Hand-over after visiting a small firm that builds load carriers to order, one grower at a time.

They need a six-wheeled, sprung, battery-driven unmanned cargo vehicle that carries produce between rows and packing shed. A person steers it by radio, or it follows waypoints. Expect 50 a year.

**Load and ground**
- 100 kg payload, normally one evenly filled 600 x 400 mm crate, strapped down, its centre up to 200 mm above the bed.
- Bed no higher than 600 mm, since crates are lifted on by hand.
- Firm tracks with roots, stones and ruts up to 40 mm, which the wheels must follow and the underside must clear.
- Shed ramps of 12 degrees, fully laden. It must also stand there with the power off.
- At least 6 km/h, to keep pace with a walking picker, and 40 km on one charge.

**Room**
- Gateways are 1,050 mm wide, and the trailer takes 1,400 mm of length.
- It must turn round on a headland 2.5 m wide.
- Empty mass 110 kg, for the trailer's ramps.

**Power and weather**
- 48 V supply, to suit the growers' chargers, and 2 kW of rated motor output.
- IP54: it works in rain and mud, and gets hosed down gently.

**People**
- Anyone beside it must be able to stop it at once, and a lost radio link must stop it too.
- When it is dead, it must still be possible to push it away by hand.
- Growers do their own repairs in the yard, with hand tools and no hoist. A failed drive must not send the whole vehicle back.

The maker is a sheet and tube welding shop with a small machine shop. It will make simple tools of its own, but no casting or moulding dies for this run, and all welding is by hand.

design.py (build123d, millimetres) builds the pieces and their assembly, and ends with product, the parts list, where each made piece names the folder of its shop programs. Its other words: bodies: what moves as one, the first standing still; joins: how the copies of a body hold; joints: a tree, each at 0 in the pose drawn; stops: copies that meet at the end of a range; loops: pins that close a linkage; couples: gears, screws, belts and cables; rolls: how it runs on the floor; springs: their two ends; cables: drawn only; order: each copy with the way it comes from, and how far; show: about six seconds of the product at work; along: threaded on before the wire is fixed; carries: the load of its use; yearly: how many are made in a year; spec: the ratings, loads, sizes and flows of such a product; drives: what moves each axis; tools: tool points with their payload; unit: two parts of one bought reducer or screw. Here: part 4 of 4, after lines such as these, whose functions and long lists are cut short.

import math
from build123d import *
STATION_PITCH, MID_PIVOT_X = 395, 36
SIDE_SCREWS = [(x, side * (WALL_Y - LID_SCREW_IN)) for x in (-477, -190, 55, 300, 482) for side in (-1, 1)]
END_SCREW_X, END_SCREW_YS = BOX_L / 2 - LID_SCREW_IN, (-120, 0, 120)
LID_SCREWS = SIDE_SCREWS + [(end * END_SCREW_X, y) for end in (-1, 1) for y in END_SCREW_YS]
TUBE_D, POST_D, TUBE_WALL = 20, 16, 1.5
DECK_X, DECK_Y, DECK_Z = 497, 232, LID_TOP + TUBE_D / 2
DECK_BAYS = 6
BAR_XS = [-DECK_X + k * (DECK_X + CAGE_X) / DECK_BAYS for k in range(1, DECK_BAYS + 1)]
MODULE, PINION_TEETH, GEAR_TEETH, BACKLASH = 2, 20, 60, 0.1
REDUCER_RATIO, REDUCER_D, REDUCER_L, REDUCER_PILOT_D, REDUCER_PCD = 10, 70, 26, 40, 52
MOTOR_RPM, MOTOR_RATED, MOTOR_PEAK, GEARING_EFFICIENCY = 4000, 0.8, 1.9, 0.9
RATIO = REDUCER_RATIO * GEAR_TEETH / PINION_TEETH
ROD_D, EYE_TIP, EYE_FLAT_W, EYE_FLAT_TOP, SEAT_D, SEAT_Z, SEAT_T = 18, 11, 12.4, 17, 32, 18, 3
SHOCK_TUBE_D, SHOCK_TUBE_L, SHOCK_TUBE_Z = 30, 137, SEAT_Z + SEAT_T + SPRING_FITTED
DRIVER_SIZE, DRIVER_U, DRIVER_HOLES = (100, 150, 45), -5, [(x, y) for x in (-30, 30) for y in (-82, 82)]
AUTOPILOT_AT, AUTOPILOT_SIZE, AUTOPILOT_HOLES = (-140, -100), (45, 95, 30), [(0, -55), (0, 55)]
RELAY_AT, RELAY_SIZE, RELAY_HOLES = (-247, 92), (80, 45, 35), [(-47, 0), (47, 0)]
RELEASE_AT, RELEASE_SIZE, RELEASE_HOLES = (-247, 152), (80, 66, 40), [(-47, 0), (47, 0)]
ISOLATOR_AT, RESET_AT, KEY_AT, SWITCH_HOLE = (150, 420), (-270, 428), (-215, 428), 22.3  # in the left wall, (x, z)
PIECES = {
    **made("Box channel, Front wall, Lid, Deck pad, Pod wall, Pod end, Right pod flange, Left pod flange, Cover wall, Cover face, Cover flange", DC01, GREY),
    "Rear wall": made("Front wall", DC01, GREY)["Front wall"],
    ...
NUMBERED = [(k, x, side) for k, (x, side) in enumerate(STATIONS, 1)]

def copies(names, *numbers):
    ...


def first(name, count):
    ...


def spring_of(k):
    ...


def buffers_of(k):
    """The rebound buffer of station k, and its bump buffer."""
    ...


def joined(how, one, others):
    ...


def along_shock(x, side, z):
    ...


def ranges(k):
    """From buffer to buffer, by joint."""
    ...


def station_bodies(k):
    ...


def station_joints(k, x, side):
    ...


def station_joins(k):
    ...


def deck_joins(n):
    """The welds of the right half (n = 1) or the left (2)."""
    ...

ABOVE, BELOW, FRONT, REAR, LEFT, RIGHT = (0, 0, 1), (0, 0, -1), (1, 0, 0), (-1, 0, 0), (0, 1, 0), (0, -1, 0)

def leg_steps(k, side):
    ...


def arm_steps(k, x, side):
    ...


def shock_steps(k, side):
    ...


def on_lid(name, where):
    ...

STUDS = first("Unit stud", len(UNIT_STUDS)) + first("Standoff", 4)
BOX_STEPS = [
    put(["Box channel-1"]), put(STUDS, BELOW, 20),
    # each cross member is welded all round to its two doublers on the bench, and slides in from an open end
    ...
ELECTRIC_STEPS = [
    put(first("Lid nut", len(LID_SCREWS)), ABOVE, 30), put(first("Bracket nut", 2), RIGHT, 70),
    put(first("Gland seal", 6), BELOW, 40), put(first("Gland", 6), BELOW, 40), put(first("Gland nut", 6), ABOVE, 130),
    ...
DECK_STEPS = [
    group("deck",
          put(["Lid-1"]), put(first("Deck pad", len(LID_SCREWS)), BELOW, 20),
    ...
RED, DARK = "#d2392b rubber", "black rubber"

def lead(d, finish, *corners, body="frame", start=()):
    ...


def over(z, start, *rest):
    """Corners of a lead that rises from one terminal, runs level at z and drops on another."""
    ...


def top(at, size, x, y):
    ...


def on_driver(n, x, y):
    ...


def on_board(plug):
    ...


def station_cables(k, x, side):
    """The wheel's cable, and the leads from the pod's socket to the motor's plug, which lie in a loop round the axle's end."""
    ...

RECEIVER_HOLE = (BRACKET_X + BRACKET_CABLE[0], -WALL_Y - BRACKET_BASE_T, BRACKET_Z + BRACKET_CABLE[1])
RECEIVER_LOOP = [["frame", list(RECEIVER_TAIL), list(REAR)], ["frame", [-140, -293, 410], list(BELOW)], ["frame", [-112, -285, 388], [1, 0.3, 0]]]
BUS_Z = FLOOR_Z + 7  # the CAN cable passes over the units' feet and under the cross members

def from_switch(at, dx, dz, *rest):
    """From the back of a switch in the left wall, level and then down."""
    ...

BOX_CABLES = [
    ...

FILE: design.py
    from_switch(RESET_AT, 0, 0, top(RELAY_AT, RELAY_SIZE, RESET_AT[0] - RELAY_AT[0], 14)),
    from_switch(KEY_AT, 0, 0, top(RELAY_AT, RELAY_SIZE, KEY_AT[0] - RELAY_AT[0], 14)),
    from_switch(KEY_AT, -10, 0, top(RELEASE_AT, RELEASE_SIZE, KEY_AT[0] - 10 - RELEASE_AT[0], -10)),
    from_switch(KEY_AT, 10, 8, (KEY_AT[0] + 10, 80), on_board("release")),
    lead(4, DARK, *over(412, on_board("autopilot"), top(AUTOPILOT_AT, AUTOPILOT_SIZE, 0, 38))),
    lead(4, DARK, *over(426, on_board("brakes 1"), (-260, 45), on_driver(1, 35, 45))),
    lead(4, DARK, *over(432, on_board("brakes 2"), (-100, 20), on_driver(2, -30, 42))),
    lead(4, DARK, *over(464, on_board("brakes 3"), on_driver(3, -30, 45))),
    lead(4, DARK, (AUTOPILOT_AT[0] - AUTOPILOT_SIZE[0] / 2, -130, BUS_Z), (-350, -130, BUS_Z), (-350, -DRIVER_SIZE[1] / 2, BUS_Z)),
    lead(4, DARK, (AUTOPILOT_AT[0] + AUTOPILOT_SIZE[0] / 2, -130, BUS_Z), (38, -130, BUS_Z), (38, -DRIVER_SIZE[1] / 2, BUS_Z)),
    lead(4, DARK, (48, -DRIVER_SIZE[1] / 2, BUS_Z), (48, -158, BUS_Z), (440, -158, BUS_Z), (440, -DRIVER_SIZE[1] / 2, BUS_Z)),
    lead(3.5, DARK, RECEIVER_HOLE, *over(RECEIVER_HOLE[2], (RECEIVER_HOLE[0], -138), top(AUTOPILOT_AT, AUTOPILOT_SIZE, 10, -38))[1:], start=RECEIVER_LOOP),
]

PAYLOAD_KG = 100
DECK_BARS = first("Deck bar", DECK_BAYS - 1)


def arms(rear, middle, front):
    return {f"arm {k}": (rear, middle, front)[(k - 1) % 3] for k, _, _ in NUMBERED}


product = {
    "name": "Six-wheel suspension cargo UGV",
    "yearly": 50,
    "pieces": PIECES,
    "bodies": {"frame": ["Box channel-1"], **{name: parts for k, _, _ in NUMBERED for name, parts in station_bodies(k).items()}},
    # Every metal thread without a lock nut, but for those of the load stop, is fitted with medium threadlocker. Pivot bolts (10.9, proof load 70 kN; class 10 nut, 88 kN) get 110 N m
    # for 46 to 57 kN, shock bolts 60 N m, axle screws 45 N m for 22 to 28 kN, and eye nuts 15 N m.
    "joins": [
        *joined("weld", "Box channel-1", ["Front wall-1", "Rear wall-1"]),
        *joined("press", "Box channel-1", STUDS),
        *joined("stake", "Box channel-1", on_lid("Lid nut", lambda x, y: (x, y) in SIDE_SCREWS) + first("Bracket nut", 2)),
        *joined("stake", "Front wall-1", on_lid("Lid nut", lambda x, y: x == END_SCREW_X)),
        *joined("stake", "Rear wall-1", on_lid("Lid nut", lambda x, y: x == -END_SCREW_X)),
        *joined("snap", "Box channel-1", ["Hole plug-1", "Grommet-1"]),
        *joined("weld", "Lid-1", ["Rear rail-1", "Nose rail-1", *first("Deck pad", len(LID_SCREWS))]),
        *joined("weld", "Rear rail-2", first("Stop shelf", 2)),
        *joined("snap", "Power socket-1", ["Power plug-1"]),
        *deck_joins(1), *deck_joins(2),
        *[join for k, _, _ in NUMBERED for join in station_joins(k)],
    ],
    "joints": [joint for station in NUMBERED for joint in station_joints(*station)],
    "stops": [{"joint": f"{joint} {k}", "at": at, "between": [f"Shock rod-{k}", rubber]}
              for k, _, _ in NUMBERED for joint in ("arm", "shock") for at, rubber in zip(ranges(k)[joint], buffers_of(k))],
    "loops": [{"between": [f"shock rod {k}", f"arm {k}"], "at": along_shock(x, side, 0), "axis": [0, 1, 0]} for k, x, side in NUMBERED],
    "couples": [couple for k, _, _ in NUMBERED for couple in (
        {"follows": f"pinion {k}", "drive": f"wheel {k}", "ratio": -GEAR_TEETH / PINION_TEETH, "between": copies("Pinion, Gear", k)},
        {"follows": f"rotor {k}", "drive": f"pinion {k}", "ratio": REDUCER_RATIO, "between": copies("Motor rotor, Reducer output", k), "unit": True})],
    "springs": [{"copy": spring_of(k), "from": [f"shock rod {k}", along_shock(x, side, SEAT_Z + SEAT_T)], "to": [f"shock tube {k}", along_shock(x, side, SHOCK_TUBE_Z)]}
                for k, x, side in NUMBERED],
    # The deck overhangs the rear axle. So the load is strapped down with its centre at most 250 above the deck, and never behind the deck's middle bar:
    #   100 kg over the middle bar: slopes to 10 degrees; a rear drive gives 12 N m, a front wheel bears 60 N, and it would tip on 17.7.
    #   100 kg over the next bar forward, or nearer the cage: slopes to 15 degrees; 21 N m, 75 N, and it would tip on 23.
    # The autopilot measures the body's pitch. It ramps a start forward and a stop in reverse at 1.5 m/s2, less 0.07 for each degree nose up (0.3 on 15 degrees), so that
    #   all six wheels keep their hold, and it climbs no further at 17.5 degrees. Top speed is 2 m/s; in reverse 0.5 m/s, and no more than that ramp stops in half a second.
    "drives": [{"joint": f"wheel {k}", "by": copies("Motor stator, Motor rotor", k), "rated": round(MOTOR_RATED * RATIO * GEARING_EFFICIENCY),
                "peak": round(MOTOR_PEAK * RATIO * GEARING_EFFICIENCY), "speed": round(6 * MOTOR_RPM / RATIO), "brake": True} for k, _, _ in NUMBERED],
    "rolls": {"along": list(FRONT), "wheels": [[f"wheel {k}", f"Tyre-{k}"] for k, _, _ in NUMBERED]},
    "tools": [{"on": DECK_BARS[2], "at": [BAR_XS[2], 0, DECK_Z + TUBE_D / 2], "payload_kg": PAYLOAD_KG}],
    "carries": [{"on": DECK_BARS, "newtons": 10 * PAYLOAD_KG}],
    # Supply rails
    #   48 V, 49 A rated and 115 A at the motors' peak: battery > 16 mm2 leads > two-pole plug in the lid > power plug in the box > 80 A fuse > isolator > contactor
    #     > the block's drive bar > a 40 A fuse and a 6 mm2 pair to each dual driver. The dark lead returns from the block's minus bar. A motor draws 8.1 A rated, 19 A at its peak.
    #     The battery is charged through its own socket. Its 1.9 kWh carry the laden vehicle about 100 km on firm, level ground.
    #   24 V, 5 A: the contactor's live stud > the block's 5 A way > 1.5 mm2 pair > converter > safety board, safety relay and the release battery's charger.
    #     The contactor's coil takes 0.2 A; a brake takes 0.4 A to lift, and is then held by pulses at half the voltage.
    #   5 V, 1 A: the safety board's regulator > autopilot > receiver.
    # Motors: driver 1, 2, 3 serve the rear, middle and front wheels. One 11 mm hybrid cable a wheel (3 x 2.5 mm2 phases, 5 Hall cores, thermistor, 2 brake cores)
    #   runs from the driver through a floor gland and a slack loop to the pod's socket, and three leads from there to the motor's plug.
    # Brakes: the board's outputs "brakes 1" to "brakes 3" > the drivers' pass-through terminals > the wheel cables.
    # Control: receiver, with the compass outside the steel > autopilot > CAN cable to the three drivers; the autopilot's heartbeat goes to the board's watchdog.
    # Stop: two contacts of each button, in series with the other's > stop plug > safety relay. Its instant contact has the autopilot ramp the wheels to rest (4 m/s2 when running forward); 0.5 s later
    #   its other contacts cut the board's 24 V feed of coil and brakes. When the heartbeat is lost the drivers ramp down by themselves, and the watchdog cuts as late.
    #   After either, it stays off until the reset button is pressed.
    # Pushing by hand: release battery > key switch > stop plug > both buttons' third contacts > the board's "release" plug, which fits no other socket. It lifts all six brakes,
    #   with no other supply, only while the key is held against its spring and both buttons are out; the key's second contact opens the relay's loop, so the drives stay dead.
    "cables": [*BOX_CABLES, *[cable for station in NUMBERED for cable in station_cables(*station)]],
    "order": [  # the studs are pressed in before welding; each welded group is machined and coated before the rest is fitted to it
        *BOX_STEPS,
        *[step for k, _, side in NUMBERED for step in leg_steps(k, side)],
        *[step for station in NUMBERED for step in arm_steps(*station)],
        *[step for k, _, side in NUMBERED for step in shock_steps(k, side)],
        *ELECTRIC_STEPS,
        *DECK_STEPS,
    ],
    "show": [
        {"move": {"roll": 300}, "seconds": 1},
        *[{"move": {"roll": 300 + STATION_PITCH * n, **arms(*lifts)}, "seconds": 0.9, "steady": True}
          for n, lifts in enumerate(((0, 0, 12), (0, 12, 0), (10, 0, 0), (0, 0, 0)), 1)],
        {"move": {"roll": 0}, "seconds": 2},
    ],
    "spec": {"grams": 110000, "volts": 48, "watts": 2000, "ip": 54},
}
